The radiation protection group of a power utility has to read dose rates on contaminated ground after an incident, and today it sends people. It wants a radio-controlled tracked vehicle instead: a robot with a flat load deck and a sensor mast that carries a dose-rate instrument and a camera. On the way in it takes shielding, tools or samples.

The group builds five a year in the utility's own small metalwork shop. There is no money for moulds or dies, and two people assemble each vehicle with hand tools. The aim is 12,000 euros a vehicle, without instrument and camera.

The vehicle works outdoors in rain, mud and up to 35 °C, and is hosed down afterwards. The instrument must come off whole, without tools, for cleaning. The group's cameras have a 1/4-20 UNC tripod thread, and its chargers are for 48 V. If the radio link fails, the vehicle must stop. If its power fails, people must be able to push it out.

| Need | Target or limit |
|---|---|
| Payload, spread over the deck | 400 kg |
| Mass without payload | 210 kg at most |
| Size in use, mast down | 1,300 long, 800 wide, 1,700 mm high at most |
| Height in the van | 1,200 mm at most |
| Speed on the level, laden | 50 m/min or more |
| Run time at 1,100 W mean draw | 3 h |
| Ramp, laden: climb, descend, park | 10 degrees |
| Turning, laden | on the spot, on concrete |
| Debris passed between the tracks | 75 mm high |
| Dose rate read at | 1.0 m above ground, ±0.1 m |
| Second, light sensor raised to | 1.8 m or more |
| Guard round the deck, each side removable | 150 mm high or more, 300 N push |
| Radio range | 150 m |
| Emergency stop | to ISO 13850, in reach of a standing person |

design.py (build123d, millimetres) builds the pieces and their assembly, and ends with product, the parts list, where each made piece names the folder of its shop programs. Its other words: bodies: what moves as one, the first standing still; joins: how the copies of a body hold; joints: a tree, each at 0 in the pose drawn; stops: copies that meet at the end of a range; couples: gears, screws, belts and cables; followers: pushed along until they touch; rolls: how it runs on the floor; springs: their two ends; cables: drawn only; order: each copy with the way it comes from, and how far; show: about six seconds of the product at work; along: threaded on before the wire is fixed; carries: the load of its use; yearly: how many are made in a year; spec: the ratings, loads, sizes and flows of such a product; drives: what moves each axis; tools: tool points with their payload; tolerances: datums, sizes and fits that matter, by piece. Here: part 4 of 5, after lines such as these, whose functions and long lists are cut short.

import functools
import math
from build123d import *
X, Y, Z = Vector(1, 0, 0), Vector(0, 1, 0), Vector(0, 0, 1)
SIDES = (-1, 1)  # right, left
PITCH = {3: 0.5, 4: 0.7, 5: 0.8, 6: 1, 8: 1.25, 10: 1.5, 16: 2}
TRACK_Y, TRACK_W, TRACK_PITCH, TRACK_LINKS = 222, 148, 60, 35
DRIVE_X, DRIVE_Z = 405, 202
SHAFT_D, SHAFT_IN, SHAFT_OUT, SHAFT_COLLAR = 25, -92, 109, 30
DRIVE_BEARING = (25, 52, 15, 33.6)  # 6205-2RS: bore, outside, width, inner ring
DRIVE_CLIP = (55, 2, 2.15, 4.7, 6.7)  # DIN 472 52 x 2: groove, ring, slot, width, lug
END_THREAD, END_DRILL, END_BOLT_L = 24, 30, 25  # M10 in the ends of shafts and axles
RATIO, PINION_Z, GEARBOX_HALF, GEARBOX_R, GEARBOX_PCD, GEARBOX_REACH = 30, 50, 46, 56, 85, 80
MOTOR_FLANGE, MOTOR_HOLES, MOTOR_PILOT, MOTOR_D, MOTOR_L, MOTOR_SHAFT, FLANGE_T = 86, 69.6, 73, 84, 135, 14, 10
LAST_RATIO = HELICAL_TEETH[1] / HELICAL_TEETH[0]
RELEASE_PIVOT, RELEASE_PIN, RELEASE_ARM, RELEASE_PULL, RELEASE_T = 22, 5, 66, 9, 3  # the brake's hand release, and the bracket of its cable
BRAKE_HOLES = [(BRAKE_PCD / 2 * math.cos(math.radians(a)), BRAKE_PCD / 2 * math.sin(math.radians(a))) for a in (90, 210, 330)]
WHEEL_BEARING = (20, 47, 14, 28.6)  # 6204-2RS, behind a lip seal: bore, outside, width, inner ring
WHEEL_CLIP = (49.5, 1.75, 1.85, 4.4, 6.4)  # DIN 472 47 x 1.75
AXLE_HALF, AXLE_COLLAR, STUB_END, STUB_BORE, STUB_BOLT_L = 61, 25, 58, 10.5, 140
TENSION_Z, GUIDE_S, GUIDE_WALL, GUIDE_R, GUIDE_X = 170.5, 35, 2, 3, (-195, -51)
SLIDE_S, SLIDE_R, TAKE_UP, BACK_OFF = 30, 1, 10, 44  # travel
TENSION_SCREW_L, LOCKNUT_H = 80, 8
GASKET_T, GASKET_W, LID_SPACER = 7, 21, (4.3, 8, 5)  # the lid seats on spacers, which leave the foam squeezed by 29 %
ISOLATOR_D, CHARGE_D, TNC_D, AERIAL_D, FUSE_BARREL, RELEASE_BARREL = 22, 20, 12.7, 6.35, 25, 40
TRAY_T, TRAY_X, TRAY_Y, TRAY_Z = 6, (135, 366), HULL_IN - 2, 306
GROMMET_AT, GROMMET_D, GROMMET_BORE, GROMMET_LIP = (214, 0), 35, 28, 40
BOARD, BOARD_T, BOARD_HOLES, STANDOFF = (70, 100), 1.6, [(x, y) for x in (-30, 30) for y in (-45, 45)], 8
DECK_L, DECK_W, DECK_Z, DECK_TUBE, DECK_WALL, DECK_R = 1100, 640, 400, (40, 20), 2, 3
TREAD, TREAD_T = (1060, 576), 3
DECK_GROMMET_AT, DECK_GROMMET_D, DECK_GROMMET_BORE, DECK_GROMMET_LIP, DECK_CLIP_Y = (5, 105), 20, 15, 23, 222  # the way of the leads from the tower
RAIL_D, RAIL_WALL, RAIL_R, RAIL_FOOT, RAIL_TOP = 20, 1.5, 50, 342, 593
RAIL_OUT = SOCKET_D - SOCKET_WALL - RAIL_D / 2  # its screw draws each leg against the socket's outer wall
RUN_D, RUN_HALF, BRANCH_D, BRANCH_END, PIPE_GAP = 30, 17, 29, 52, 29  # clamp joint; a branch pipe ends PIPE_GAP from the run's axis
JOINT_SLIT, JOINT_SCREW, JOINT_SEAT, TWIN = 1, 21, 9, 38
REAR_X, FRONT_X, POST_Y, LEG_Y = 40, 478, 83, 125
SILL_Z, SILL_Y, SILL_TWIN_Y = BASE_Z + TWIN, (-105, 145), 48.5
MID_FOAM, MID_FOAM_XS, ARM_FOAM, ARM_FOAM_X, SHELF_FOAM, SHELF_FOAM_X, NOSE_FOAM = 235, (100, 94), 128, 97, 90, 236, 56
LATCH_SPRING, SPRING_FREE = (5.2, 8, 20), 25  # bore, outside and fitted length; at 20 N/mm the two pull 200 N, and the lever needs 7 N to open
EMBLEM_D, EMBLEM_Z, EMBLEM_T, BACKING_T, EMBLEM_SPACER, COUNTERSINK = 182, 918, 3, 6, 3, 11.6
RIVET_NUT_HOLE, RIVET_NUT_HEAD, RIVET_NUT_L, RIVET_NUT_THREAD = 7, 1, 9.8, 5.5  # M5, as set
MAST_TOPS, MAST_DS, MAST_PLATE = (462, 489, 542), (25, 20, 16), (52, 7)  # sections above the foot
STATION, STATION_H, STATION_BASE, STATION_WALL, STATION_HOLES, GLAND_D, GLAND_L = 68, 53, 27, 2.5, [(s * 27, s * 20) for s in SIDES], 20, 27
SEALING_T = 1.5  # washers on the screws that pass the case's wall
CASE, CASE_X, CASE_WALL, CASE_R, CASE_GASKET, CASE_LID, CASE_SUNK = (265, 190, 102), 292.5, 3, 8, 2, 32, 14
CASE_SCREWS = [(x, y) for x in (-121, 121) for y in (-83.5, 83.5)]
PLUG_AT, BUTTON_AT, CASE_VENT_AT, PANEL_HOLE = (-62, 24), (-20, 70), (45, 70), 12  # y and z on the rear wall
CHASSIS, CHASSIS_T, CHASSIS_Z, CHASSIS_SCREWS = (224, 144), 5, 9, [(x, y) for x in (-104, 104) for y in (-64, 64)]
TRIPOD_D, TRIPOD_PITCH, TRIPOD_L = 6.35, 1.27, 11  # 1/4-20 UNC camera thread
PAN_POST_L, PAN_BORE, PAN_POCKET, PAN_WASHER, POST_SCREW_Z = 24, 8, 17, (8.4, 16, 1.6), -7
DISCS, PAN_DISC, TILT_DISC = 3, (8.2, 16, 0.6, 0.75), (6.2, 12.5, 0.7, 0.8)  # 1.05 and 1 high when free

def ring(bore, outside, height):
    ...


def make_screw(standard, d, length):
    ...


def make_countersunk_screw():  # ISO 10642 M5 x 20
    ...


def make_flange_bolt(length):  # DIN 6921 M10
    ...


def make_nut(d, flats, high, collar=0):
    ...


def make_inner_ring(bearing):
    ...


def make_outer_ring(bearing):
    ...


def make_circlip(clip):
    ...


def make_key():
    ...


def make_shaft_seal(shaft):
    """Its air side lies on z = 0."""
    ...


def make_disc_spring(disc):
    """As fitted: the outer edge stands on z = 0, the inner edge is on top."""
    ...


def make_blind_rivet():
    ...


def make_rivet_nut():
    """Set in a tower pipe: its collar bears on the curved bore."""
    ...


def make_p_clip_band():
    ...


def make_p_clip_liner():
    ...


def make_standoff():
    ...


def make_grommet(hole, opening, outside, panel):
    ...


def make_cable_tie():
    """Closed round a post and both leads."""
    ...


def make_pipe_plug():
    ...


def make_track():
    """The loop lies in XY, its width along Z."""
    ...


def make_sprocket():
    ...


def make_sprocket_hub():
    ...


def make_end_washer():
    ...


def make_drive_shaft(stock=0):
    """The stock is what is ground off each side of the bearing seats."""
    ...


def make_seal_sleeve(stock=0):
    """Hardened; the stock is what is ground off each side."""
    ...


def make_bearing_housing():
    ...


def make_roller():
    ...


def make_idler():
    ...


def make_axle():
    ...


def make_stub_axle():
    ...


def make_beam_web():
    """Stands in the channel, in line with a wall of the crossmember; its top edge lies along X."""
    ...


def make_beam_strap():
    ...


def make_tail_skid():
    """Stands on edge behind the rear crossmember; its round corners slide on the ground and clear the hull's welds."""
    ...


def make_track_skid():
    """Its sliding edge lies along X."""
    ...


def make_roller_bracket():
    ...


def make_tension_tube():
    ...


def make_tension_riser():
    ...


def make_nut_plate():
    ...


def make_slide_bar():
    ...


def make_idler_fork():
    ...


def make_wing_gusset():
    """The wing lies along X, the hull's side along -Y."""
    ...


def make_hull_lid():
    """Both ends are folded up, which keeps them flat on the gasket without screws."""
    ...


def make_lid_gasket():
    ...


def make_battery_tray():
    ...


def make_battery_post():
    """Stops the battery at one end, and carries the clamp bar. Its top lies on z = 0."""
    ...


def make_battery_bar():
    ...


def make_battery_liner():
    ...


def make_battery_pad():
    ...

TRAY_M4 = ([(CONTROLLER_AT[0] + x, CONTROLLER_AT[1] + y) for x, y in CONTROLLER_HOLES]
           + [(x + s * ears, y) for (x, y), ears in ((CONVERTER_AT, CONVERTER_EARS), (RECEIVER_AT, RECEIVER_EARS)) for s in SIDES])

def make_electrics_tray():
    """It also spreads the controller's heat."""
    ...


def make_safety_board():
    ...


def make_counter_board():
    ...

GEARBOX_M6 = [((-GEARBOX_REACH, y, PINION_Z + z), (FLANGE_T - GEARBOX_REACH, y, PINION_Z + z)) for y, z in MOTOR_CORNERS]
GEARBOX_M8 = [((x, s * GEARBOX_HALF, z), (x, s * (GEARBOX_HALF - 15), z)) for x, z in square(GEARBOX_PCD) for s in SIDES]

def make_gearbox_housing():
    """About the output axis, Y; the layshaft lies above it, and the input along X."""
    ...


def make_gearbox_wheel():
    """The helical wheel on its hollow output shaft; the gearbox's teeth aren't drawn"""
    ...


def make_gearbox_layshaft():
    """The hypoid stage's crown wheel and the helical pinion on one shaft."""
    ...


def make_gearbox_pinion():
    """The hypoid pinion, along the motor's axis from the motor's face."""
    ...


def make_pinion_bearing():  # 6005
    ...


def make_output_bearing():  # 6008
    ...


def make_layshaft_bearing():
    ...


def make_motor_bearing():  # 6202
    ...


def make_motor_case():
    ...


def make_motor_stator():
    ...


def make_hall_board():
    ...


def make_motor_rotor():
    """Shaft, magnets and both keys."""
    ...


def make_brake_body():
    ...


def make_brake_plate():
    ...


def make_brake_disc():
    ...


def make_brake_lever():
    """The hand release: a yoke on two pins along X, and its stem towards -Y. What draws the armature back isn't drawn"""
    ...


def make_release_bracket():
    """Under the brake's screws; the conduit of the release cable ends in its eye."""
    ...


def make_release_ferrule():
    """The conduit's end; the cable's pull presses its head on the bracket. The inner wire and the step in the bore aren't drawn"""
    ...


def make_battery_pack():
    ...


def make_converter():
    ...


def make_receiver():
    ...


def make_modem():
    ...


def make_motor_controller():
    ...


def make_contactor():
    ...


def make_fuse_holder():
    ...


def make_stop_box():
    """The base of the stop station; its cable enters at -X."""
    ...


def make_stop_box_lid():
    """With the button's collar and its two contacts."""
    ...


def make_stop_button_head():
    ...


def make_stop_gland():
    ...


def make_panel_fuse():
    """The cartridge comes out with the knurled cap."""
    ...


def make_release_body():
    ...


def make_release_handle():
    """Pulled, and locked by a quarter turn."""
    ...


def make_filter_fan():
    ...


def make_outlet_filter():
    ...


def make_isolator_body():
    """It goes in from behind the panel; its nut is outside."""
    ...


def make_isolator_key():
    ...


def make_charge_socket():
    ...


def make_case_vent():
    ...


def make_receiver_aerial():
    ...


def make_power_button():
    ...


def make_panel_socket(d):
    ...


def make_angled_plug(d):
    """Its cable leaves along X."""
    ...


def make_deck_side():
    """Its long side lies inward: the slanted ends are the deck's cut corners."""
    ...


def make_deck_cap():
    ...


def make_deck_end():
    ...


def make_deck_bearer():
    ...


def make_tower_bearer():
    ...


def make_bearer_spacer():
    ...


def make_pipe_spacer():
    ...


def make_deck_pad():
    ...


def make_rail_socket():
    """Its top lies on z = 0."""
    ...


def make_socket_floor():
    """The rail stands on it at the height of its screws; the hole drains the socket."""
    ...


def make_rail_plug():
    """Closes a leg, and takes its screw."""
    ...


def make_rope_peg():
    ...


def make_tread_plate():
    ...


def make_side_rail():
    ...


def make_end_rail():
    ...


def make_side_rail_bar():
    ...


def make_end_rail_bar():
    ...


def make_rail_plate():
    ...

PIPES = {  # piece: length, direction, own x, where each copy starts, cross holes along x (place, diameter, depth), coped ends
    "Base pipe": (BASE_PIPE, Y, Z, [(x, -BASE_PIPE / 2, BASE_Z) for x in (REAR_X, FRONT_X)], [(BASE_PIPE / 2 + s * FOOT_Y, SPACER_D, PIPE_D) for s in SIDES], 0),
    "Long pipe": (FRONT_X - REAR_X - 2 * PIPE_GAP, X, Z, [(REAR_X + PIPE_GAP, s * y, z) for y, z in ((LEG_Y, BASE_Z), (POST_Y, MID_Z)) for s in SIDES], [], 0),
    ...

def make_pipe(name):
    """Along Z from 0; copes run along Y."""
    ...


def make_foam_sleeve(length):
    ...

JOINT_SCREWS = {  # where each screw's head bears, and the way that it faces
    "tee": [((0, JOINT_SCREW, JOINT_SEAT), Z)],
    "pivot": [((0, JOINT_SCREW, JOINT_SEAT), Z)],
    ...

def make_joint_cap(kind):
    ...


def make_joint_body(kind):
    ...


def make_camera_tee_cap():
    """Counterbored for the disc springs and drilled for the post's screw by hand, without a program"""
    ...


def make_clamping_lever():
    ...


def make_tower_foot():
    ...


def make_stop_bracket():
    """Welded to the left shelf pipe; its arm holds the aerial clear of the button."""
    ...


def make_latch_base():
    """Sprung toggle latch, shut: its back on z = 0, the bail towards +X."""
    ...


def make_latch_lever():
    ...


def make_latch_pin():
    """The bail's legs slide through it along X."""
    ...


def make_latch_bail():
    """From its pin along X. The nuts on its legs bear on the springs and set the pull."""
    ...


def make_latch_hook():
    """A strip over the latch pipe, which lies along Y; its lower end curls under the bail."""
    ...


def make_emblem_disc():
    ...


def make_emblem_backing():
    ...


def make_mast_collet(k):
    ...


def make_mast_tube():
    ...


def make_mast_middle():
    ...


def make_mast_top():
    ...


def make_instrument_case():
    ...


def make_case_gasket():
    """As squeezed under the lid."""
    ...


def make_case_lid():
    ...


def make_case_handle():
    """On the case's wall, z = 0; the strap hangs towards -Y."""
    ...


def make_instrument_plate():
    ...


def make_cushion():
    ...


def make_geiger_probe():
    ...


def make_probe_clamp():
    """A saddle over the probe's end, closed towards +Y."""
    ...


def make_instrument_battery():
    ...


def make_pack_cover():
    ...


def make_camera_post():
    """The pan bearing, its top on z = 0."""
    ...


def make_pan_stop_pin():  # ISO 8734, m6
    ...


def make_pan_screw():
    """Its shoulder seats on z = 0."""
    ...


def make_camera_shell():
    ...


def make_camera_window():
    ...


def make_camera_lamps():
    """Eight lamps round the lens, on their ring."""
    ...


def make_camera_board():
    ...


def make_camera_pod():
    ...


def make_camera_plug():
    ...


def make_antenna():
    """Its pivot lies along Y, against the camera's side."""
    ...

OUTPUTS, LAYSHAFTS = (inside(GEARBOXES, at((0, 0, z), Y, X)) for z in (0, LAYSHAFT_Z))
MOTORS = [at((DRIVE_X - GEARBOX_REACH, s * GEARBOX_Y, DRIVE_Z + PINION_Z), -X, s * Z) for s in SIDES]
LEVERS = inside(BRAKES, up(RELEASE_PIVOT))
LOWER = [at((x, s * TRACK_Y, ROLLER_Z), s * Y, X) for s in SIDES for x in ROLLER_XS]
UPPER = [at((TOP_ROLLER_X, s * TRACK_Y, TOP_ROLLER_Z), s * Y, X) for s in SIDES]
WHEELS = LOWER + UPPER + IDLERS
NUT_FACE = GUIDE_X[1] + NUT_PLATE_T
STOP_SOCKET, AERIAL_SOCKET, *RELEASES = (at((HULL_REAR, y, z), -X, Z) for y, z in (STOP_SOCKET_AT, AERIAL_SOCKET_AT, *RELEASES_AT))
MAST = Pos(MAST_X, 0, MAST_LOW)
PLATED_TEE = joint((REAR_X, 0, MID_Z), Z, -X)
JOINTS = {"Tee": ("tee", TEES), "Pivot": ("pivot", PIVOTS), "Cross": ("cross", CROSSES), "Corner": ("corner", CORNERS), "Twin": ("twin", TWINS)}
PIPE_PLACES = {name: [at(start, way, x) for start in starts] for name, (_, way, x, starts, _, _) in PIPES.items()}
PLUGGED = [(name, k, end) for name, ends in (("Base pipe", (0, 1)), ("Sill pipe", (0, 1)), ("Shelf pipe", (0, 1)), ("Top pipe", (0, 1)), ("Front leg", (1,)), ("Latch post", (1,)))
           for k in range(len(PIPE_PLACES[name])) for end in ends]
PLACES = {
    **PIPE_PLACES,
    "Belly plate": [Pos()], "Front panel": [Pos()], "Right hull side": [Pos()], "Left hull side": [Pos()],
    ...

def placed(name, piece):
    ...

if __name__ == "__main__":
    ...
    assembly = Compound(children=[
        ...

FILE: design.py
        *placed("Beam web", make_beam_web()),  # Beam web
        *placed("Beam strap", make_beam_strap()),  # Beam strap
        *placed("Tail skid", make_tail_skid()),  # Tail skid
        *placed("Track skid", make_track_skid()),  # Track skid
        *placed("Skid screw, nylon patch", make_screw("ISO7380", 8, 25)),  # Skid screw, nylon patch
        *placed("Wing gusset", make_wing_gusset()),  # Wing gusset
        *placed("Roller bracket", make_roller_bracket()),  # Roller bracket
        *placed("Tension riser", make_tension_riser()),  # Tension riser
        *placed("Tension tube", make_tension_tube()),  # Tension tube
        *placed("Nut plate", make_nut_plate()),  # Nut plate
        *placed("Slide bar", make_slide_bar()),  # Slide bar
        *placed("Idler fork", make_idler_fork()),  # Idler fork
        *placed("Tension screw", make_screw("ISO4017", 16, TENSION_SCREW_L)),  # Tension screw
        *placed("Tension locknut", make_nut(16, 24, LOCKNUT_H)),  # Tension locknut
        *placed("Roller", make_roller()),  # Roller
        *placed("Idler", make_idler()),  # Idler
        *placed("Axle", make_axle()),  # Axle
        *placed("Stub axle", make_stub_axle()),  # Stub axle
        *placed("Wheel bearing inner ring", make_inner_ring(WHEEL_BEARING)),  # Wheel bearing inner ring
        *placed("Wheel bearing outer ring", make_outer_ring(WHEEL_BEARING)),  # Wheel bearing outer ring
        *placed("Wheel circlip", make_circlip(WHEEL_CLIP)),  # Wheel circlip
        *placed("Wheel seal", make_shaft_seal(WHEEL_BEARING[0])),  # Wheel seal
        *placed("Axle bolt, thread lock", make_flange_bolt(END_BOLT_L)),  # Axle bolt, thread lock
        *placed("Stub axle bolt", make_flange_bolt(STUB_BOLT_L)),  # Stub axle bolt
        *placed("Weld nut", make_nut(10, 16, 8.4)),  # Weld nut
        *placed("Track", make_track()),  # Track
        *placed("Bearing housing", make_bearing_housing()),  # Bearing housing
        *placed("Drive shaft", make_drive_shaft()),  # Drive shaft
        *placed("Drive bearing inner ring", make_inner_ring(DRIVE_BEARING)),  # Drive bearing inner ring
        *placed("Drive bearing outer ring", make_outer_ring(DRIVE_BEARING)),  # Drive bearing outer ring
        *placed("Drive circlip", make_circlip(DRIVE_CLIP)),  # Drive circlip
        *placed("Shaft seal", make_shaft_seal(SHAFT_COLLAR)),  # Shaft seal
        *placed("Seal sleeve", make_seal_sleeve()),  # Seal sleeve

        *placed("Key", make_key()),  # Key
        *placed("Housing screw, thread lock", make_screw("ISO4762", 8, 25)),  # Housing screw, thread lock
        *placed("Sprocket hub", make_sprocket_hub()),  # Sprocket hub
        *placed("Sprocket", make_sprocket()),  # Sprocket
        *placed("Sprocket screw, thread lock", make_screw("ISO4762", 8, 25)),  # Sprocket screw, thread lock
        *placed("End washer", make_end_washer()),  # End washer
        *placed("End bolt, thread lock", make_flange_bolt(END_BOLT_L)),  # End bolt, thread lock
        *placed("Gearbox housing", make_gearbox_housing()),  # Gearbox housing
        *placed("Gearbox wheel", make_gearbox_wheel()),  # Gearbox wheel
        *placed("Gearbox layshaft", make_gearbox_layshaft()),  # Gearbox layshaft
        *placed("Layshaft bearing", make_layshaft_bearing()),  # Layshaft bearing
        *placed("Gearbox pinion", make_gearbox_pinion()),  # Gearbox pinion
        *placed("Output bearing", make_output_bearing()),  # Output bearing
        *placed("Pinion bearing", make_pinion_bearing()),  # Pinion bearing
        *placed("Motor case", make_motor_case()),  # Motor case
        *placed("Motor stator", make_motor_stator()),  # Motor stator
        *placed("Motor rotor", make_motor_rotor()),  # Motor rotor
        *placed("Motor bearing", make_motor_bearing()),  # Motor bearing
        *placed("Hall encoder board", make_hall_board()),  # Hall encoder board
        *placed("Motor screw, thread lock", make_screw("ISO4762", 6, 20)),  # Motor screw, thread lock
        *placed("Brake body", make_brake_body()),  # Brake body
        *placed("Brake plate", make_brake_plate()),  # Brake plate
        *placed("Brake disc", make_brake_disc()),  # Brake disc
        *placed("Brake lever", make_brake_lever()),  # Brake lever
        *placed("Release bracket", make_release_bracket()),  # Release bracket
        *placed("Release ferrule", make_release_ferrule()),  # Release ferrule
        *placed("Release body", make_release_body()),  # Release body
        *placed("Release handle", make_release_handle()),  # Release handle
        *placed("Brake screw, thread lock", make_screw("ISO4762", 4, 55)),  # Brake screw, thread lock
        *placed("Battery tray", make_battery_tray()),  # Battery tray
        *placed("Battery post", make_battery_post()),  # Battery post
        *placed("Battery liner", make_battery_liner()),  # Battery liner
        *placed("Battery pack", make_battery_pack()),  # Battery pack
        *placed("Battery pad", make_battery_pad()),  # Battery pad
        *placed("Battery bar", make_battery_bar()),  # Battery bar
        *placed("Bar screw, nylon patch", make_screw("ISO7380", 6, 16)),  # Bar screw, nylon patch
        *placed("Contactor", make_contactor()),  # Contactor
        *placed("Fuse holder", make_fuse_holder()),  # Fuse holder
        *placed("Panel fuse", make_panel_fuse()),  # Panel fuse
        *placed("Pad screw, nylon patch", make_screw("ISO7380", 5, 12)),  # Pad screw, nylon patch
        *placed("P-clip band", make_p_clip_band()),  # P-clip band
        *placed("P-clip liner", make_p_clip_liner()),  # P-clip liner
        *placed("Clip washer", ring(5.3, 10, 1)),  # Clip washer
        *placed("Clip screw, nylon patch", make_screw("ISO7380", 5, 10)),  # Clip screw, nylon patch
        *placed("Stop bracket", make_stop_bracket()),  # Stop bracket
        *placed("Stop box", make_stop_box()),  # Stop box
        *placed("Stop box lid", make_stop_box_lid()),  # Stop box lid
        *placed("Stop button head", make_stop_button_head()),  # Stop button head
        *placed("Stop gland", make_stop_gland()),  # Stop gland
        *placed("Stop box screw, nylon patch", make_screw("ISO7380", 4, 8)),  # Stop box screw, nylon patch
        *placed("Stop socket", make_panel_socket(PANEL_HOLE)),  # Stop socket
        *placed("Stop plug", make_angled_plug(PANEL_HOLE)),  # Stop plug
        *placed("Isolator body", make_isolator_body()),  # Isolator body
        *placed("Isolator key", make_isolator_key()),  # Isolator key
        *placed("Isolator nut", make_nut(ISOLATOR_D, 27, 6)),  # Isolator nut
        *placed("Charge socket", make_charge_socket()),  # Charge socket
        *placed("Charge socket nut", make_nut(CHARGE_D, 24, 4)),  # Charge socket nut
        *placed("Receiver aerial", make_receiver_aerial()),  # Receiver aerial
        *placed("Aerial nut", make_nut(AERIAL_D, 8, 2)),  # Aerial nut
        *placed("Aerial socket", make_panel_socket(TNC_D)),  # Aerial socket
        *placed("Aerial socket nut", make_nut(TNC_D, 16, 3)),  # Aerial socket nut
        *placed("Aerial plug", make_angled_plug(TNC_D)),  # Aerial plug
        *placed("Cable tie", make_cable_tie()),  # Cable tie
        *placed("Deck grommet", make_grommet(DECK_GROMMET_D, DECK_GROMMET_BORE, DECK_GROMMET_LIP, TREAD_T)),  # Deck grommet
        *placed("Filter fan", make_filter_fan()),  # Filter fan
        *placed("Outlet filter", make_outlet_filter()),  # Outlet filter
        *placed("Filter screw, nylon patch", make_screw("ISO7380", 4, 8)),  # Filter screw, nylon patch
        *placed("Case vent", make_case_vent()),  # Case vent
        *placed("Panel nut", make_nut(PANEL_HOLE, 15, 3)),  # Panel nut
        *placed("Electrics tray", make_electrics_tray()),  # Electrics tray
        *placed("Motor controller", make_motor_controller()),  # Motor controller
        *placed("Converter", make_converter()),  # Converter
        *placed("Radio receiver", make_receiver()),  # Radio receiver
        *placed("Grommet", make_grommet(GROMMET_D, GROMMET_BORE, GROMMET_LIP, TRAY_T)),  # Grommet
        *placed("Module screw, nylon patch", make_screw("ISO7380", 4, 8)),  # Module screw, nylon patch
        *placed("Standoff", make_standoff()),  # Standoff
        *placed("Safety board", make_safety_board()),  # Safety board
        *placed("Board screw", make_screw("ISO7045", 3, 6)),  # Board screw
        *placed("Lid gasket", make_lid_gasket()),  # Lid gasket
        *placed("Lid spacer", ring(*LID_SPACER)),  # Lid spacer
        *placed("Hull lid", make_hull_lid()),  # Hull lid
        *placed("Lid screw, nylon patch", make_screw("ISO7380", 4, 12)),  # Lid screw, nylon patch
        *placed("Deck side", make_deck_side()),  # Deck side
        *placed("Deck cap", make_deck_cap()),  # Deck cap
        *placed("Deck end", make_deck_end()),  # Deck end
        *placed("Deck bearer", make_deck_bearer()),  # Deck bearer
        *placed("Tower bearer", make_tower_bearer()),  # Tower bearer
        *placed("Bearer spacer", make_bearer_spacer()),  # Bearer spacer
        *placed("Pipe spacer", make_pipe_spacer()),  # Pipe spacer
        *placed("Deck pad", make_deck_pad()),  # Deck pad
        *placed("Rail socket", make_rail_socket()),  # Rail socket
        *placed("Socket floor", make_socket_floor()),  # Socket floor
        *placed("Rope peg", make_rope_peg()),  # Rope peg
        *placed("Tread plate", make_tread_plate()),  # Tread plate
        *placed("Blind rivet", make_blind_rivet()),  # Blind rivet
        *placed("Deck washer", ring(10.5, 20, 2)),  # Deck washer
        *placed("Deck bolt, thread lock", make_screw("ISO4017", 10, 20)),  # Deck bolt, thread lock
        *placed("Side rail", make_side_rail()),  # Side rail
        *placed("End rail", make_end_rail()),  # End rail
        *placed("Side rail bar", make_side_rail_bar()),  # Side rail bar
        *placed("End rail bar", make_end_rail_bar()),  # End rail bar
        *placed("Rail plate", make_rail_plate()),  # Rail plate
        *placed("Rail plug", make_rail_plug()),  # Rail plug
        *placed("Rail screw, nylon patch", make_screw("ISO7380", 6, 12)),  # Rail screw, nylon patch
        *placed("Base pipe", make_pipe("Base pipe")),  # Base pipe
        *placed("Long pipe", make_pipe("Long pipe")),  # Long pipe
        *placed("Sill pipe", make_pipe("Sill pipe")),  # Sill pipe
        *placed("Rear post", make_pipe("Rear post")),  # Rear post
        *placed("Upper post", make_pipe("Upper post")),  # Upper post
        *placed("Centre post", make_pipe("Centre post")),  # Centre post
        *placed("Cross pipe", make_pipe("Cross pipe")),  # Cross pipe
        *placed("Latch pipe", make_pipe("Latch pipe")),  # Latch pipe
        *placed("Shelf pipe", make_pipe("Shelf pipe")),  # Shelf pipe
        *placed("Top pipe", make_pipe("Top pipe")),  # Top pipe
        *placed("Arm pipe", make_pipe("Arm pipe")),  # Arm pipe
        *placed("Front leg", make_pipe("Front leg")),  # Front leg
        *placed("Saddle pipe", make_pipe("Saddle pipe")),  # Saddle pipe
        *placed("Latch post", make_pipe("Latch post")),  # Latch post
        *placed("Front post", make_pipe("Front post")),  # Front post
        *placed("Tee cap", make_joint_cap("tee")),  # Tee cap
        *placed("Tee body", make_joint_body("tee")),  # Tee body
        *placed("Camera tee cap", make_camera_tee_cap()),  # Camera tee cap
        *placed("Tilt disc spring", make_disc_spring(TILT_DISC)),  # Tilt disc spring
        *placed("Post screw, nylon patch", make_screw("ISO7380", 4, 8)),  # Post screw, nylon patch
        *placed("Plated tee cap", make_joint_cap("tee")),  # Plated tee cap
        *placed("Plated tee body", make_joint_body("tee")),  # Plated tee body
        *placed("Pivot cap", make_joint_cap("pivot")),  # Pivot cap
        *placed("Pivot body", make_joint_body("pivot")),  # Pivot body
        *placed("Cross cap", make_joint_cap("cross")),  # Cross cap
        *placed("Cross body", make_joint_body("cross")),  # Cross body
        *placed("Corner cap", make_joint_cap("corner")),  # Corner cap
        *placed("Corner body", make_joint_body("corner")),  # Corner body
        *placed("Twin cap", make_joint_cap("twin")),  # Twin cap
        *placed("Twin body", make_joint_body("twin")),  # Twin body
        *placed("Joint screw, nylon patch", make_screw("ISO7380", 6, 20)),  # Joint screw, nylon patch
        *placed("Clamping lever", make_clamping_lever()),  # Clamping lever
        *placed("Pipe plug", make_pipe_plug()),  # Pipe plug
        *placed("Long foam sleeve", make_foam_sleeve(MID_FOAM)),  # Long foam sleeve
        *placed("Arm foam sleeve", make_foam_sleeve(ARM_FOAM)),  # Arm foam sleeve
        *placed("Shelf foam sleeve", make_foam_sleeve(SHELF_FOAM)),  # Shelf foam sleeve
        *placed("Nose foam sleeve", make_foam_sleeve(NOSE_FOAM)),  # Nose foam sleeve
        *placed("Tower foot", make_tower_foot()),  # Tower foot
        *placed("Tower bolt", make_screw("ISO7380", 8, 65)),  # Tower bolt
        *placed("Tower nut", make_nut(8, 13, 6.8, 2.4)),  # Tower nut
        *placed("Latch base", make_latch_base()),  # Latch base
        *placed("Latch lever", make_latch_lever()),  # Latch lever
        *placed("Latch pin", make_latch_pin()),  # Latch pin
        *placed("Latch bail", make_latch_bail()),  # Latch bail
        *placed("Latch spring", ring(*LATCH_SPRING)),  # Latch spring
        *placed("Latch hook", make_latch_hook()),  # Latch hook
        *placed("Latch screw", make_screw("TAPPING", 3.5, 9.5)),  # Latch screw
        *placed("Emblem backing", make_emblem_backing()),  # Emblem backing
        *placed("Emblem disc", make_emblem_disc()),  # Emblem disc
        *placed("Emblem spacer", ring(5.3, 10, EMBLEM_SPACER)),  # Emblem spacer
        *placed("Emblem screw, nylon patch", make_countersunk_screw()),  # Emblem screw, nylon patch
        *placed("Rivet nut", make_rivet_nut()),  # Rivet nut
        *placed("Mast tube", make_mast_tube()),  # Mast tube
        *placed("Mast middle", make_mast_middle()),  # Mast middle
        *placed("Mast top", make_mast_top()),  # Mast top
        *placed("Lower mast collet", make_mast_collet(0)),  # Lower mast collet
        *placed("Upper mast collet", make_mast_collet(1)),  # Upper mast collet
        *placed("Instrument case", make_instrument_case()),  # Instrument case
        *placed("Case gasket", make_case_gasket()),  # Case gasket
        *placed("Case lid", make_case_lid()),  # Case lid
        *placed("Case screw", make_screw("ISO7045", 4, 30)),  # Case screw
        *placed("Case handle", make_case_handle()),  # Case handle
        *placed("Handle screw", make_screw("ISO7045", 4, 20)),  # Handle screw
        *placed("Handle washer", ring(4.3, 9, SEALING_T)),  # Handle washer
        *placed("Handle nut", make_nut(4, 7, 3.2, 1.8)),  # Handle nut
        *placed("Power button", make_power_button()),  # Power button
        *placed("Supply socket", make_panel_socket(PANEL_HOLE)),  # Supply socket
        *placed("Supply plug", make_angled_plug(PANEL_HOLE)),  # Supply plug
        *placed("Instrument plate", make_instrument_plate()),  # Instrument plate
        *placed("Cushion", make_cushion()),  # Cushion
        *placed("Geiger probe", make_geiger_probe()),  # Geiger probe
        *placed("Probe clamp", make_probe_clamp()),  # Probe clamp
        *placed("Plate screw, nylon patch", make_screw("ISO7380", 4, 10)),  # Plate screw, nylon patch
        *placed("Instrument battery", make_instrument_battery()),  # Instrument battery
        *placed("Pack cover", make_pack_cover()),  # Pack cover
        *placed("Modem", make_modem()),  # Modem
        *placed("Counter board", make_counter_board()),  # Counter board
        *placed("Camera post", make_camera_post()),  # Camera post
        *placed("Pan washer", ring(*PAN_WASHER)),  # Pan washer
        *placed("Pan disc spring", make_disc_spring(PAN_DISC)),  # Pan disc spring
        *placed("Pan screw, thread lock", make_pan_screw()),  # Pan screw, thread lock
        *placed("Pan stop pin", make_pan_stop_pin()),  # Pan stop pin
        *placed("Camera shell", make_camera_shell()),  # Camera shell
        *placed("Camera window", make_camera_window()),  # Camera window
        *placed("Camera lamps", make_camera_lamps()),  # Camera lamps
        *placed("Camera board", make_camera_board()),  # Camera board
        *placed("Camera pod", make_camera_pod()),  # Camera pod
        *placed("Camera plug", make_camera_plug()),  # Camera plug
        *placed("Camera antenna", make_antenna()),  # Camera antenna
    ])


# ---------------------------------------------------------------- the product


def names(piece, *numbers):
    """These copies of a piece, or all of them."""
    return [f"{piece}-{n}" for n in numbers or range(1, len(PLACES[piece]) + 1)]


def every(*pieces):
    return [name for piece in pieces for name in names(piece)]


def share(k, *pieces, of=2):
    """The copies of these pieces that belong to the k-th of so many like groups."""
    return [name for piece in pieces for name in names(piece)[k * len(PLACES[piece]) // of:(k + 1) * len(PLACES[piece]) // of]]


def xyz(vector):
    return [round(v, 4) for v in vector]


def spot(place, x=0, y=0, z=0):
    return (place * Pos(x, y, z)).position


def way(place, direction=Z):
    return spot(place, *direction) - place.position


def made(material, finish, *pieces, **more):
    return {piece: {"folder": piece.lower().replace(" ", "_"), "material": material, "finish": finish, **more} for piece in pieces}


def bought(name, *pieces, **more):
    return {piece: {"bought": name, **more} for piece in pieces}


def unit(name, parts):
    """One bought unit. Each part: material, finish, grams, and its threads if it has any."""
    return {piece: {"bought": name, "material": material, "finish": finish, "grams": grams, **({"threads": threads} if threads else {})} for piece, (material, finish, grams, *threads) in parts.items()}


def thread(male, d, start, end, pitch=None):
    return {"male": male, "d": d, "pitch": pitch or PITCH[d], "from": xyz(start), "to": xyz(end)}


def axial(male, d, start, end, pitch=None):
    return thread(male, d, (0, 0, start), (0, 0, end), pitch)


def joint_halves(name, kind, finish, grams):
    taps = [thread(False, 6, Vector(seat) - facing * (JOINT_SEAT + JOINT_SLIT / 2 * (kind != "cross" or seat[1] < 0)), Vector(seat) - facing * (JOINT_SEAT + 13)) for seat, facing in JOINT_SCREWS[kind]]
    return {**unit(f"pipe rack {kind} clamp, cap half, for 25 mm pipe, {finish}", {f"{name} cap": ("aluminium A380", finish, grams)}),
            **unit(f"pipe rack {kind} clamp, tapped half, for 25 mm pipe, {finish}", {f"{name} body": ("aluminium A380", finish, grams, *taps)})}


STEEL, BLACK, ZINC = "mild steel S235", "black paint", "zinc steel"
PIECES = {
    **made(STEEL, BLACK, "Belly plate", "Front panel", "Right hull side", "Left hull side", "Wing gusset", "Weld pad", "Battery tray", "Battery post", "Battery bar", "Roller bracket", "Tension riser", "Tension tube", "Nut plate",
           "Deck cap", "Bearer spacer", "Pipe spacer", "Deck pad", "Rail socket", "Socket floor", "Rope peg",
           "Side rail", "End rail", "Side rail bar", "End rail bar", "Rail plate", "Rail plug", "Tower foot", "Stop bracket", *PIPES),
    **made(STEEL, ZINC, "Slide bar", "End washer", "Release bracket"),
    **made("structural steel S355", ZINC, "Idler fork"),
    **made("structural steel S355", BLACK, "Tail skid", "Crossmember", "Track beam", "Beam web", "Beam strap", "Deck side", "Deck end", "Deck bearer", "Tower bearer"),
    **made("acetal (POM)", "black plastic", "Track skid"),
    **made("steel C45", BLACK, "Roller", "Sprocket hub"),
    **made("alloy steel 42CrMo4", BLACK, "Sprocket"),
    **made("steel C45", ZINC, "Idler", "Axle", "Stub axle"),
    **made("alloy steel 42CrMo4", ZINC, "Drive shaft"),
    **made("stainless steel 420", "stainless steel", "Seal sleeve"),
    **made("stainless steel 304", "stainless steel", "Latch hook"),
    **made("aluminium 6061-T6", "black anodised aluminium", "Bearing housing", "Camera post"),
    **made("aluminium 5052-H32", "aluminium", "Tread plate", "Hull lid", "Electrics tray", "Instrument plate"),
    **made("foam", "black foam", "Lid gasket", "Battery pad", "Battery liner", "Cushion"),  # closed-cell EPDM
    **made("foam", "dark grey foam", "Long foam sleeve", "Arm foam sleeve", "Shelf foam sleeve", "Nose foam sleeve"),
    **made("acrylic", "white plastic", "Emblem disc"),
    **made("aluminium 5052-H32", BLACK, "Emblem backing"),
    **made("PA12", "grey plastic", "Probe clamp", "Pack cover"),
    **made("FR4", "green", "Safety board", "Counter board"),
    **bought("BEARING 6204", "Wheel bearing inner ring", "Wheel bearing outer ring"),
    **bought("BEARING 6205", "Drive bearing inner ring", "Drive bearing outer ring"),
    **bought("ISO4017 M16x80", "Tension screw"), **bought("ISO4035 M16", "Tension locknut"),
    **bought("ISO4762 M8x25", "Housing screw, thread lock", "Sprocket screw, thread lock", finish="blackened steel"), **bought("ISO4762 M6x20", "Motor screw, thread lock"), **bought("ISO4762 M4x55", "Brake screw, thread lock"),
    **bought("ISO7380 M8x25", "Skid screw, nylon patch", finish="blackened steel"), **bought("ISO7380 M4x8", "Filter screw, nylon patch", "Post screw, nylon patch", finish="blackened steel"),
    **bought("ISO7380 M4x8", "Module screw, nylon patch", "Stop box screw, nylon patch"), **bought("ISO7380 M4x10", "Plate screw, nylon patch"), **bought("ISO7380 M4x12", "Lid screw, nylon patch"),
    **bought("ISO7380 M5x10", "Clip screw, nylon patch"), **bought("ISO7089 M5", "Clip washer"), **bought("ISO7380 M5x12", "Pad screw, nylon patch"), **bought("ISO7380 M6x16", "Bar screw, nylon patch"),
    **bought("ISO7380 M6x12", "Rail screw, nylon patch", finish="blackened steel"), **bought("ISO7380 M6x20", "Joint screw, nylon patch", finish="blackened steel"), **bought("ISO7380 M8x65", "Tower bolt", finish="blackened steel"),
    **bought("ISO10642 M5x20", "Emblem screw, nylon patch"), **bought("TAPPING 3.5x9.5", "Latch screw"),
    **bought("ISO7045 M3x6", "Board screw"), **bought("ISO7045 M4x30", "Case screw"), **bought("ISO7045 M4x20", "Handle screw"),
    **bought("ISO4017 M10x20", "Deck bolt, thread lock"), **bought("ISO7089 M10", "Deck washer"), **bought("ISO7040 M8", "Tower nut"), **bought("ISO10511 M4", "Handle nut"),
    **bought("hex flange bolt M10 x 25, class 8.8, zinc plated, DIN 6921", "Axle bolt, thread lock", "End bolt, thread lock", material="steel, class 8.8", finish=ZINC, grams=30.2, threads=[axial(True, 10, -3, -END_BOLT_L)]),
    **bought("hex flange bolt M10 x 140, class 8.8, zinc plated, part threaded", "Stub axle bolt", material="steel, class 8.8", finish=ZINC, grams=98, threads=[axial(True, 10, 32 - STUB_BOLT_L, -STUB_BOLT_L)]),
    **bought("ISO4032 M10", "Weld nut", finish=BLACK), **bought("NYLON M8", "Pan washer"),
    **bought("disc spring DIN 2093 B, 16 x 8.2 x 0.6, 410 N", "Pan disc spring", material="spring steel 51CrV4", finish="zinc steel", grams=0.7, flexible=True),
    **bought("disc spring DIN 2093 A, 12.5 x 6.2 x 0.7, 660 N", "Tilt disc spring", material="spring steel 51CrV4", finish="zinc steel", grams=0.51, flexible=True),
    **unit("hardened dowel pin 4 m6 x 16, steel, ISO 8734", {"Pan stop pin": ("hardened steel, 60 HRC", "ground steel", 1.6)}),
    **unit("socket shoulder screw 5/16 x 5/8, thread 1/4-20 UNC, stainless", {"Pan screw, thread lock": ("stainless steel 304", "stainless steel", 12, axial(True, TRIPOD_D, 0, TRIPOD_L, TRIPOD_PITCH))}),
    **bought("bore circlip DIN 472 47 x 1.75, groove 49.5 x 1.85", "Wheel circlip", material="spring steel", finish="blackened spring steel", grams=6.5, flexible=True),
    **bought("bore circlip DIN 472 52 x 2, groove 55 x 2.15", "Drive circlip", material="spring steel", finish="blackened spring steel", grams=8.8, flexible=True),
    **bought("rubber grommet for a 35 mm hole, 35 x 28, 6 mm panel", "Grommet", material="rubber", finish="black rubber", grams=5, flexible=True),
    **bought("rubber grommet for a 20 mm hole, 20 x 15, 3 mm panel", "Deck grommet", material="rubber", finish="black rubber", grams=1.5, flexible=True),
    **bought("cable tie 3.6 x 140, black, weatherproof", "Cable tie", material="PA6", finish="black plastic", grams=0.7, flexible=True),
    **unit("rotary shaft seal 30 x 47 x 7, type AS, nbr", {"Shaft seal": ("rubber", "black rubber", 15.8)}),
    **unit("rotary shaft seal 20 x 47 x 7, type AS, nbr", {"Wheel seal": ("rubber", "black rubber", 19)}),
    **unit("parallel key DIN6885 A 8 x 7 x 32, steel C45", {"Key": ("steel C45", "bright steel", 13.3)}),
    **bought("blind rivet 4 x 10, dome, aluminium, grip 5 to 6.5", "Blind rivet", material="aluminium AlMg3.5", finish="aluminium", grams=0.8, set=True),
    **bought("blind rivet nut M5, flat head, sheet 0.5-3, steel", "Rivet nut", material=ZINC, finish=ZINC, grams=2, set=True, threads=[axial(False, 5, RIVET_NUT_THREAD - RIVET_NUT_L, -RIVET_NUT_L)]),
    **unit("sealing washer 4.3 x 9, stainless, with a bonded EPDM face", {"Handle washer": ("stainless steel 304", "stainless steel", 0.4)}),
    **unit("P-clip 12 mm, band 12 wide, rubber-lined steel, M5", {"P-clip band": (ZINC, ZINC, 5.9)}),
    **bought("P-clip 12 mm, band 12 wide, rubber-lined steel, M5", "P-clip liner", material="rubber", finish="black rubber", grams=1.3, flexible=True),
    **unit("aluminium round spacer M4 x 5, plain, outside 8", {"Lid spacer": ("aluminium", "aluminium", 0.5)}),
    **unit("brass board pillar M3, 8 high, with a 6 mm stud", {"Standoff": ("brass", "brass", 1.8, axial(True, 3, -0.75, -6), axial(False, 3, STANDOFF, 2))}),
    **unit("tube end plug or cap, plug for tube dia. 25 x 1-2.5", {"Pipe plug": ("polyethylene", "black plastic", 2.9)}),
    **unit("aluminium round spacer M5 x 3, plain, outside 10", {"Emblem spacer": ("aluminium", "aluminium", 0.5)}),
    **unit("rubber track 148 x 60 x 35, endless, steel cord and inserts", {"Track": ("rubber NR", "black rubber", 9000)}),
    **unit("hypoid gearbox size 50, two stages, ratio 30:1, 92 % efficient, hollow output 25, sealed and oil filled", {
        "Gearbox housing": ("aluminium A380", "grey paint", 1560, *[thread(False, 6, *ends) for ends in GEARBOX_M6], *[thread(False, 8, *ends) for ends in GEARBOX_M8]),
        "Gearbox wheel": ("case-hardening steel 16MnCr5", "steel", 1450), "Gearbox pinion": ("case-hardening steel 16MnCr5", "steel", 130),
        "Gearbox layshaft": ("case-hardening steel 16MnCr5", "steel", 520), "Layshaft bearing": ("bearing steel 100Cr6", "steel", 45),
        "Output bearing": ("bearing steel 100Cr6", "steel", 190), "Pinion bearing": ("bearing steel 100Cr6", "steel", 80)}),
    **unit("brushless motor 86 mm, 48 V 580 W, 1.85 N m at 3000 rpm, peak 5.5 N m, 4000 rpm unloaded, with Hall sensors as encoder, thermistor and a rear shaft", {
        "Motor case": ("aluminium A380", "black paint", 800, *[thread(False, 4, (x, y, MOTOR_L), (x, y, MOTOR_L - 11)) for x, y in BRAKE_HOLES]),
        "Motor stator": ("electrical steel M400-50A", "copper", 1900), "Motor rotor": ("steel with neodymium magnets", "nickel", 1100),
        "Motor bearing": ("bearing steel 100Cr6", "steel", 45), "Hall encoder board": ("FR4", "green", 10)}),
    **unit("spring-applied brake 2.5 N m, 24 V 15 W, bore 10, 76 x 42, flange, with hand release", {
        "Brake body": (STEEL, ZINC, 755), "Brake plate": (STEEL, "nitrided grey steel", 126), "Brake disc": ("steel hub, aluminium disc with linings", "black linings", 53), "Brake lever": (STEEL, ZINC, 40)}),
    **unit("lithium-ion battery 48 V 70 Ah, 308 x 181 x 170, 100 A, with protection board and thermistor", {"Battery pack": ("ABS", "dark grey plastic", 17000)}),
    **unit("DC contactor 100 A, coil 24 V 5 W, with a mirror contact", {"Contactor": ("PA6-GF30", "black plastic", 190)}),
    **unit("fuse holder with a 60 A bolt-down fuse, 80 V", {"Fuse holder": ("PA6-GF30", "black plastic", 80)}),
    **unit("emergency stop station 68 x 68 x 53, IP65, 40 mm mushroom button, latching, 2 NC contacts 24 V 3 A, M20 gland for 5 to 9 mm", {
        "Stop box": ("ABS", "#3a3d40 plastic", 71, thread(False, GLAND_D, (-STATION / 2, 0, STATION_BASE / 2), (8 - STATION / 2, 0, STATION_BASE / 2), 1.5)), "Stop box lid": ("ABS", "#f2c200 plastic", 54),
        "Stop button head": ("PA6", "red plastic", 14), "Stop gland": ("PA6", "black plastic", 11, axial(True, GLAND_D, -8, 0, 1.5))}),
    # The parts in the walls of hull and case come with their panel gaskets
    **unit("panel fuse holder M12, IP67, with a 10 A cartridge fuse 6.3 x 32, 80 V", {"Panel fuse": ("PA6-GF30", "black plastic", 9, axial(True, PANEL_HOLE, -13, 0, 1))}),
    **unit("twist-lock pull cable, M12 panel mounting, with T-handle and interlock switch", {
        "Release body": ("brass", "nickel", 24, axial(True, PANEL_HOLE, -13, 0, 1)), "Release handle": ("PA6", "red plastic", 18)}),
    **unit("push-in ferrule for 5 mm cable conduit, 8 mm hole, nylon", {"Release ferrule": ("PA6", "black plastic", 1)}),
    **unit("filter fan 24 V 5 W, 92 x 92 cut-out, 50 m3/h through its mat, IP55", {"Filter fan": ("ABS", "black plastic", 200)}),
    **unit("outlet filter, 160 x 36 cut-out, with its mat, IP55", {"Outlet filter": ("ABS", "black plastic", 50)}),
    **unit("M12 panel socket, 4 pins, keyed, 4 A, IP67, with its angled plug, black", {
        "Stop socket": ("brass", "nickel", 12, axial(True, PANEL_HOLE, -13, 0, 1), axial(True, PANEL_HOLE, 3, 13, 1)), "Stop plug": ("TPU", "black plastic", 18, axial(False, PANEL_HOLE, 5, 13, 1))}),
    **unit("TNC bulkhead socket, IP67, with its nut and angled plug", {
        "Aerial socket": ("brass", "nickel", 14, axial(True, TNC_D, -13, 0, 0.9), axial(True, TNC_D, 3, 13, 0.9)), "Aerial socket nut": ("brass", "nickel", 2, axial(False, TNC_D, 0, 3, 0.9)),
        "Aerial plug": ("TPU", "black plastic", 22, axial(False, TNC_D, 5, 13, 0.9))}),
    **unit("battery isolator switch 60 V 100 A, panel mounting", {
        "Isolator body": ("PA6-GF30", "black plastic", 120, axial(True, ISOLATOR_D, 0, 12, 1.5)), "Isolator key": ("PA6", "red plastic", 8), "Isolator nut": ("brass", "nickel", 10, axial(False, ISOLATOR_D, 0, 6, 1.5))}),
    **unit("charge socket, 3 pins, keyed, 10 A, with its cap", {
        "Charge socket": ("zinc", "nickel", 25, axial(True, CHARGE_D, -13, 0, 1)), "Charge socket nut": ("brass", "nickel", 4, axial(False, CHARGE_D, 0, 4, 1))}),
    **unit("2.4 GHz whip antenna on an SMA bulkhead socket", {
        "Receiver aerial": ("TPE", "black plastic", 14, axial(True, AERIAL_D, -13, 0, 0.7)), "Aerial nut": ("brass", "brass", 0.4, axial(False, AERIAL_D, 0, 2, 0.7))}),
    **unit("membrane vent plug M12 x 1", {"Case vent": ("PA6", "black plastic", 3, axial(True, PANEL_HOLE, -13, 0, 1))}),
    **unit("panel nut M12 x 1", {"Panel nut": ("brass", "nickel", 2, axial(False, PANEL_HOLE, 0, 3, 1))}),
    **unit("panel push button switch 12 mm, latching, 2 A", {"Power button": ("stainless steel 304", "stainless steel", 8, axial(True, PANEL_HOLE, -13, 0, 1))}),
    **unit("M12 panel socket, 4 pins, keyed, 4 A, with its angled plug", {
        "Supply socket": ("brass", "nickel", 12, axial(True, PANEL_HOLE, -13, 0, 1), axial(True, PANEL_HOLE, 3, 13, 1)), "Supply plug": ("TPU", "#1c4fc0 plastic", 18, axial(False, PANEL_HOLE, 5, 13, 1))}),
    **unit("two-channel brushless motor controller 60 V, 2 x 30 A, 50 A peak", {"Motor controller": ("aluminium 6063-T6", "black anodised aluminium", 1000)}),
    **unit("DC converter 48 V to 24 V 4 A, potted, fused", {"Converter": ("aluminium A380", "aluminium", 140)}),
    **unit("radio-control receiver 2.4 GHz, 5 V, with failsafe", {"Radio receiver": ("ABS", "black plastic", 20)}),
    **joint_halves("Tee", "tee", BLACK, 26), **joint_halves("Plated tee", "tee", "chrome", 26), **joint_halves("Pivot", "pivot", BLACK, 26), **joint_halves("Cross", "cross", BLACK, 42),
    **joint_halves("Corner", "corner", BLACK, 40), **joint_halves("Twin", "twin", BLACK, 22),
    **unit(f"pipe rack tee clamp, cap half, for 25 mm pipe, {BLACK}, reworked", {"Camera tee cap": ("aluminium A380", BLACK, 26)}),
    **unit("clamping lever M6 x 20, zinc", {"Clamping lever": ("zinc", "chrome", 38, axial(True, 6, 0, -20))}),
    **unit("over-centre toggle latch with sprung, adjustable wire bail, 200 N", {
        "Latch base": (ZINC, ZINC, 7), "Latch lever": (ZINC, ZINC, 12), "Latch pin": (ZINC, ZINC, 6.5), "Latch bail": ("spring steel", ZINC, 11), "Latch spring": ("spring steel", ZINC, 2)}),
    **unit("telescopic camera monopod, three sections, twist locks", {
        "Mast tube": ("aluminium 6061-T6", BLACK, 150), "Mast middle": ("aluminium 6061-T6", BLACK, 110), "Mast top": ("aluminium 6061-T6", BLACK, 170),
        "Lower mast collet": ("rubber", "black rubber", 2), "Upper mast collet": ("rubber", "black rubber", 2)}),
    # The case is ordered with its holes; the hole for the stop pin is drilled and reamed in the camera's foot by hand, without a program
    **unit("enclosure 265 x 190 x 136, IP66, with gasket, clear lid and brass inserts", {
        "Instrument case": ("ASA", "#e4e9ec plastic", 650, *[thread(False, 4, (x, y, CASE[2]), (x, y, CASE[2] - 14)) for x, y in CASE_SCREWS],
                            *[thread(False, 4, (x, y, CHASSIS_Z), (x, y, CHASSIS_Z - 7)) for x, y in CHASSIS_SCREWS]),
        "Case gasket": ("rubber", "black rubber", 10), "Case lid": ("PC", "clear", 290)}),
    **unit("strap handle, 160 mm centres", {"Case handle": ("PVC", "black plastic", 70)}),
    **unit("Geiger probe, energy compensated, with its 500 V supply, 5 V, pulse output", {"Geiger probe": ("aluminium 6061-T6", "aluminium", 160)}),
    **unit("lithium-ion battery 11.1 V 7 Ah, with protection board and thermistor", {"Instrument battery": ("PVC", "#2a62b8 plastic", 300)}),
    **unit("LTE modem with satellite receiver and inner antennas, 12 V 3 W", {"Modem": ("ABS", "grey plastic", 45)}),
    **unit("Wi-Fi bullet camera 12 V 5 W, IP66, with lamps and two antennas", {
        "Camera shell": ("aluminium A380", "white paint", 250, axial(False, TRIPOD_D, 0, TRIPOD_L + 2, TRIPOD_PITCH)), "Camera window": ("PC", "black plastic", 50), "Camera lamps": ("PC", "#9aa0a4 plastic", 3),
        "Camera board": ("FR4", "green", 20), "Camera pod": ("ASA", "#c9c9cf plastic", 150), "Camera plug": ("PVC", "#1c4fc0 plastic", 3), "Camera antenna": ("TPE", "white plastic", 16)}),
}

HANDS = ("right", "left")
WHEEL_NAMES = [f"{hand} {place} roller" for hand in HANDS for place in ("rear", "middle", "front")] + [f"{hand} top roller" for hand in HANDS] + [f"{hand} idler" for hand in HANDS]
WHEEL_COPIES = every("Roller", "Idler")
WHEEL_AXLES = names("Axle")[:len(LOWER)] + names("Stub axle") + names("Axle")[len(LOWER):]
WHEEL_SIDES = [int(place.position.Y > 0) for place in WHEELS]
CAMERA_PARTS = every("Camera shell", "Camera window", "Camera lamps", "Camera board", "Camera pod", "Camera plug", "Camera antenna")
TILT_CAP, TILT_BODY, TILT_SCREW = (names(piece)[-1] for piece in ("Camera tee cap", "Tee body", "Joint screw, nylon patch"))
PANEL_NUTS, LATCH_SCREWS = names("Panel nut"), names("Latch screw")


def of_wheel(k, *pieces):
    return share(k, *pieces, of=len(WHEELS))


def bolts_of(k):
    """The two bolts that hold the axle of a lower roller or an idler."""
    return share(names("Axle").index(WHEEL_AXLES[k]), "Axle bolt, thread lock", of=len(PLACES["Axle"]))


def pipes_in(kind, place):
    """The pipes that lie in a clamp joint, its run first."""
    run, branch = (0, 0, 0), Y * BRANCH_END
    grips = {"tee": [run, branch], "pivot": [run, branch], "cross": [run, branch, -branch], "corner": [run, branch, Z * BRANCH_END], "twin": [Y * (s * TWIN / 2) for s in SIDES]}[kind]
    runs = [(f"{name}-{k + 1}", start, PIPES[name][0]) for name, places in PIPE_PLACES.items() for k, start in enumerate(places)] + [("Mast tube-1", MAST, MAST_TOPS[0])]
    return [name for grip in grips for name, start, length in runs for p in [spot(start.inverse() * place, *grip)] if math.hypot(p.X, p.Y) < 0.1 and 0 < p.Z < length]


CLAMPS, screws = [], iter(names("Joint screw, nylon patch"))  # cap, tapped half, screws, place, kind, pipes
for name, (kind, places) in JOINTS.items():
    CLAMPS += [(f"{name} cap-{k + 1}", f"{name} body-{k + 1}", [next(screws) for _ in JOINT_SCREWS[kind]], place, kind, pipes_in(kind, place)) for k, place in enumerate(places)]
CLAMPS.append(("Plated tee cap-1", "Plated tee body-1", names("Clamping lever"), PLATED_TEE, "tee", pipes_in("tee", PLATED_TEE)))
SLEEVES = [*zip(names("Long foam sleeve"), names("Long pipe", 3, 4)), *zip(names("Arm foam sleeve"), names("Arm pipe")), *zip(names("Shelf foam sleeve"), names("Shelf pipe")),
           *zip(names("Nose foam sleeve"), ["Top pipe-2", *names("Cross pipe", 2, 3)])]
PLUGS = [(plug, f"{name}-{k + 1}") for plug, (name, k, _) in zip(names("Pipe plug"), PLUGGED)]
CAGE_PIPES = every("Rear post", "Front post", "Cross pipe", "Latch pipe", "Shelf pipe") + names("Long pipe", 3, 4)
ARM_PIPES = every("Upper post", "Centre post", "Top pipe", "Arm pipe", "Mast tube")


def gripped(kind, pipes):
    """The pipes that a joint holds fast: a pivot turns on the sill, and the arm's three posts slide in their sockets."""
    return pipes[1:] if kind == "pivot" else [pipe for pipe in pipes if (pipe in ARM_PIPES) == (pipes[0] in ARM_PIPES)]


def framework(pipes):
    """These pipes with their joints, sleeves and plugs."""
    joints = [copy for cap, body, screws, _, kind, held in CLAMPS if gripped(kind, held)[0] in pipes for copy in (cap, body, *screws) if copy != "Clamping lever-1"]
    return pipes + joints + [copy for copy, pipe in SLEEVES + PLUGS if pipe in pipes]


INSTRUMENTS = (every("Instrument plate", "Counter board", "Cushion", "Geiger probe", "Probe clamp", "Instrument battery", "Pack cover", "Modem", "Plate screw, nylon patch")
               + share(1, "Standoff", "Board screw") + names("Module screw, nylon patch")[len(TRAY_M4):])
STATION_PARTS = every("Stop box", "Stop box screw, nylon patch", "Stop gland", "Stop box lid", "Stop button head")

# Unlatched, the cage swings back on its sill until the mast lies on the rear rail.
TO_RAIL = Vector(REAR_X + DECK_L / 2 + RAIL_OUT, RAIL_TOP - SILL_Z)
FOLD = round(math.degrees(math.atan2(TO_RAIL.X, TO_RAIL.Y) - math.asin((TWIN + (MAST_DS[0] + RAIL_D) / 2) / TO_RAIL.length)), 1)
LATCH_OPEN, SLACKENED, ARM_LIFT, SOCKET_DEPTH = 130, 360, 10, BRANCH_END - PIPE_GAP
RELEASE_SWING = round(math.degrees(math.asin(RELEASE_PULL / RELEASE_ARM)), 1)

BODIES = {"frame": names("Belly plate")}
MOVES, COUPLES, STOPS, FOLLOWERS = [], [], [], []
for k, (hand, s) in enumerate(zip(HANDS, SIDES)):
    idler = len(LOWER + UPPER) + k
    BODIES[f"{hand} sprocket"] = share(k, "Drive shaft", "Drive bearing inner ring", "Seal sleeve", "Key", "Sprocket hub", "Sprocket", "Sprocket screw, thread lock", "End washer", "End bolt, thread lock", "Gearbox wheel")
    BODIES[f"{hand} layshaft"] = share(k, "Gearbox layshaft")
    BODIES[f"{hand} rotor"] = share(k, "Motor rotor", "Gearbox pinion", "Brake disc")
    BODIES[f"{hand} fork"] = share(k, "Slide bar", "Idler fork") + [WHEEL_AXLES[idler]] + of_wheel(idler, "Wheel bearing inner ring") + bolts_of(idler)
    BODIES[f"{hand} tension screw"] = share(k, "Tension screw")
    BODIES[f"{hand} release"], BODIES[f"{hand} brake lever"] = share(k, "Release handle"), share(k, "Brake lever")
    MOVES += [
        {"name": f"{hand} sprocket", "type": "hinge", "on": "frame", "moves": f"{hand} sprocket", "at": [DRIVE_X, s * TRACK_Y, DRIVE_Z], "axis": xyz(Y)},
        {"name": f"{hand} layshaft", "type": "hinge", "on": "frame", "moves": f"{hand} layshaft", "at": xyz(LAYSHAFTS[k].position), "axis": xyz(Y)},
        {"name": f"{hand} rotor", "type": "hinge", "on": "frame", "moves": f"{hand} rotor", "at": xyz(MOTORS[k].position), "axis": xyz(X)},
        {"name": f"{hand} tension screw", "type": "screw", "on": "frame", "moves": f"{hand} tension screw", "at": [NUT_FACE, s * TRACK_Y, TENSION_Z], "axis": xyz(-X), "pitch": PITCH[16],
         "range": [-360 * (TENSION_SCREW_L - TAKE_UP) / PITCH[16], 360 * TAKE_UP / PITCH[16]], "comes_out": True, "holds_by": share(k, "Tension screw", "Tension locknut")},
        {"name": f"{hand} tensioner", "type": "slide", "on": "frame", "moves": f"{hand} fork", "at": [GUIDE_X[0], s * TRACK_Y, TENSION_Z], "axis": xyz(-X), "range": [-BACK_OFF, TAKE_UP]},
        {"name": f"{hand} release", "type": "slide", "on": "frame", "moves": f"{hand} release", "at": xyz(RELEASES[k].position), "axis": xyz(-X), "range": [0, RELEASE_PULL], "holds_by": share(k, "Release handle", "Release body")},
        {"name": f"{hand} brake lever", "type": "hinge", "on": "frame", "moves": f"{hand} brake lever", "at": xyz(LEVERS[k].position), "axis": xyz(way(LEVERS[k], -X)), "range": [0, RELEASE_SWING]}]
    COUPLES.append({"follows": f"{hand} brake lever", "drive": f"{hand} release", "ratio": RELEASE_SWING / RELEASE_PULL, "cable": True})
    COUPLES.append({"follows": f"{hand} layshaft", "drive": f"{hand} sprocket", "ratio": -LAST_RATIO, "between": share(k, "Gearbox layshaft", "Gearbox wheel"), "unit": True})
    COUPLES.append({"follows": f"{hand} rotor", "drive": f"{hand} layshaft", "ratio": -RATIO / LAST_RATIO, "between": share(k, "Gearbox pinion", "Gearbox layshaft"), "unit": True})
    FOLLOWERS.append({"joint": f"{hand} tensioner", "between": share(k, "Slide bar", "Tension screw"), "toward": -1})  # the track pulls the fork against the screw
    STOPS += [{"joint": f"{hand} tension screw", "at": 360 * TAKE_UP / PITCH[16], "between": share(k, "Tension screw", "Tension locknut")}]
for k, (name, side) in enumerate(zip(WHEEL_NAMES, WHEEL_SIDES)):
    BODIES[name] = [WHEEL_COPIES[k]] + of_wheel(k, "Wheel bearing outer ring", "Wheel circlip", "Wheel seal")
    MOVES.append({"name": name, "type": "hinge", "on": f"{HANDS[side]} fork" if "idler" in name else "frame", "moves": name, "at": xyz(WHEELS[k].position), "axis": xyz(Y)})
    COUPLES.append({"follows": name, "drive": f"{HANDS[side]} sprocket", "between": [WHEEL_COPIES[k], *share(side, "Sprocket")], "belt": share(side, "Track")[0]})
BODIES.update({
    "latch lever": names("Latch lever"), "latch pin": every("Latch pin", "Latch spring"), "latch bail": names("Latch bail"), "clamping lever": names("Clamping lever"),
    "cage": framework(CAGE_PIPES) + STATION_PARTS + LATCH_SCREWS[2:]
    + every("Latch hook", "Rivet nut", "Emblem spacer", "Emblem backing", "Emblem screw, nylon patch", "Emblem disc", "Stop bracket", "Receiver aerial", "Aerial nut", "Cable tie"),
    "arm": framework(ARM_PIPES) + names("Lower mast collet"),
    "box": INSTRUMENTS + PANEL_NUTS[:3]
    + every("Instrument case", "Case gasket", "Case lid", "Case screw", "Case handle", "Handle screw", "Handle washer", "Handle nut", "Case vent", "Power button", "Supply socket", "Supply plug"),
    "mast middle": every("Mast middle", "Upper mast collet"), "mast top": names("Mast top"),
    "camera clamp": [TILT_CAP, TILT_BODY, TILT_SCREW] + every("Tilt disc spring", "Post screw, nylon patch", "Camera post", "Pan washer", "Pan disc spring"),
    "camera": every("Pan screw, thread lock", "Pan stop pin") + CAMERA_PARTS})
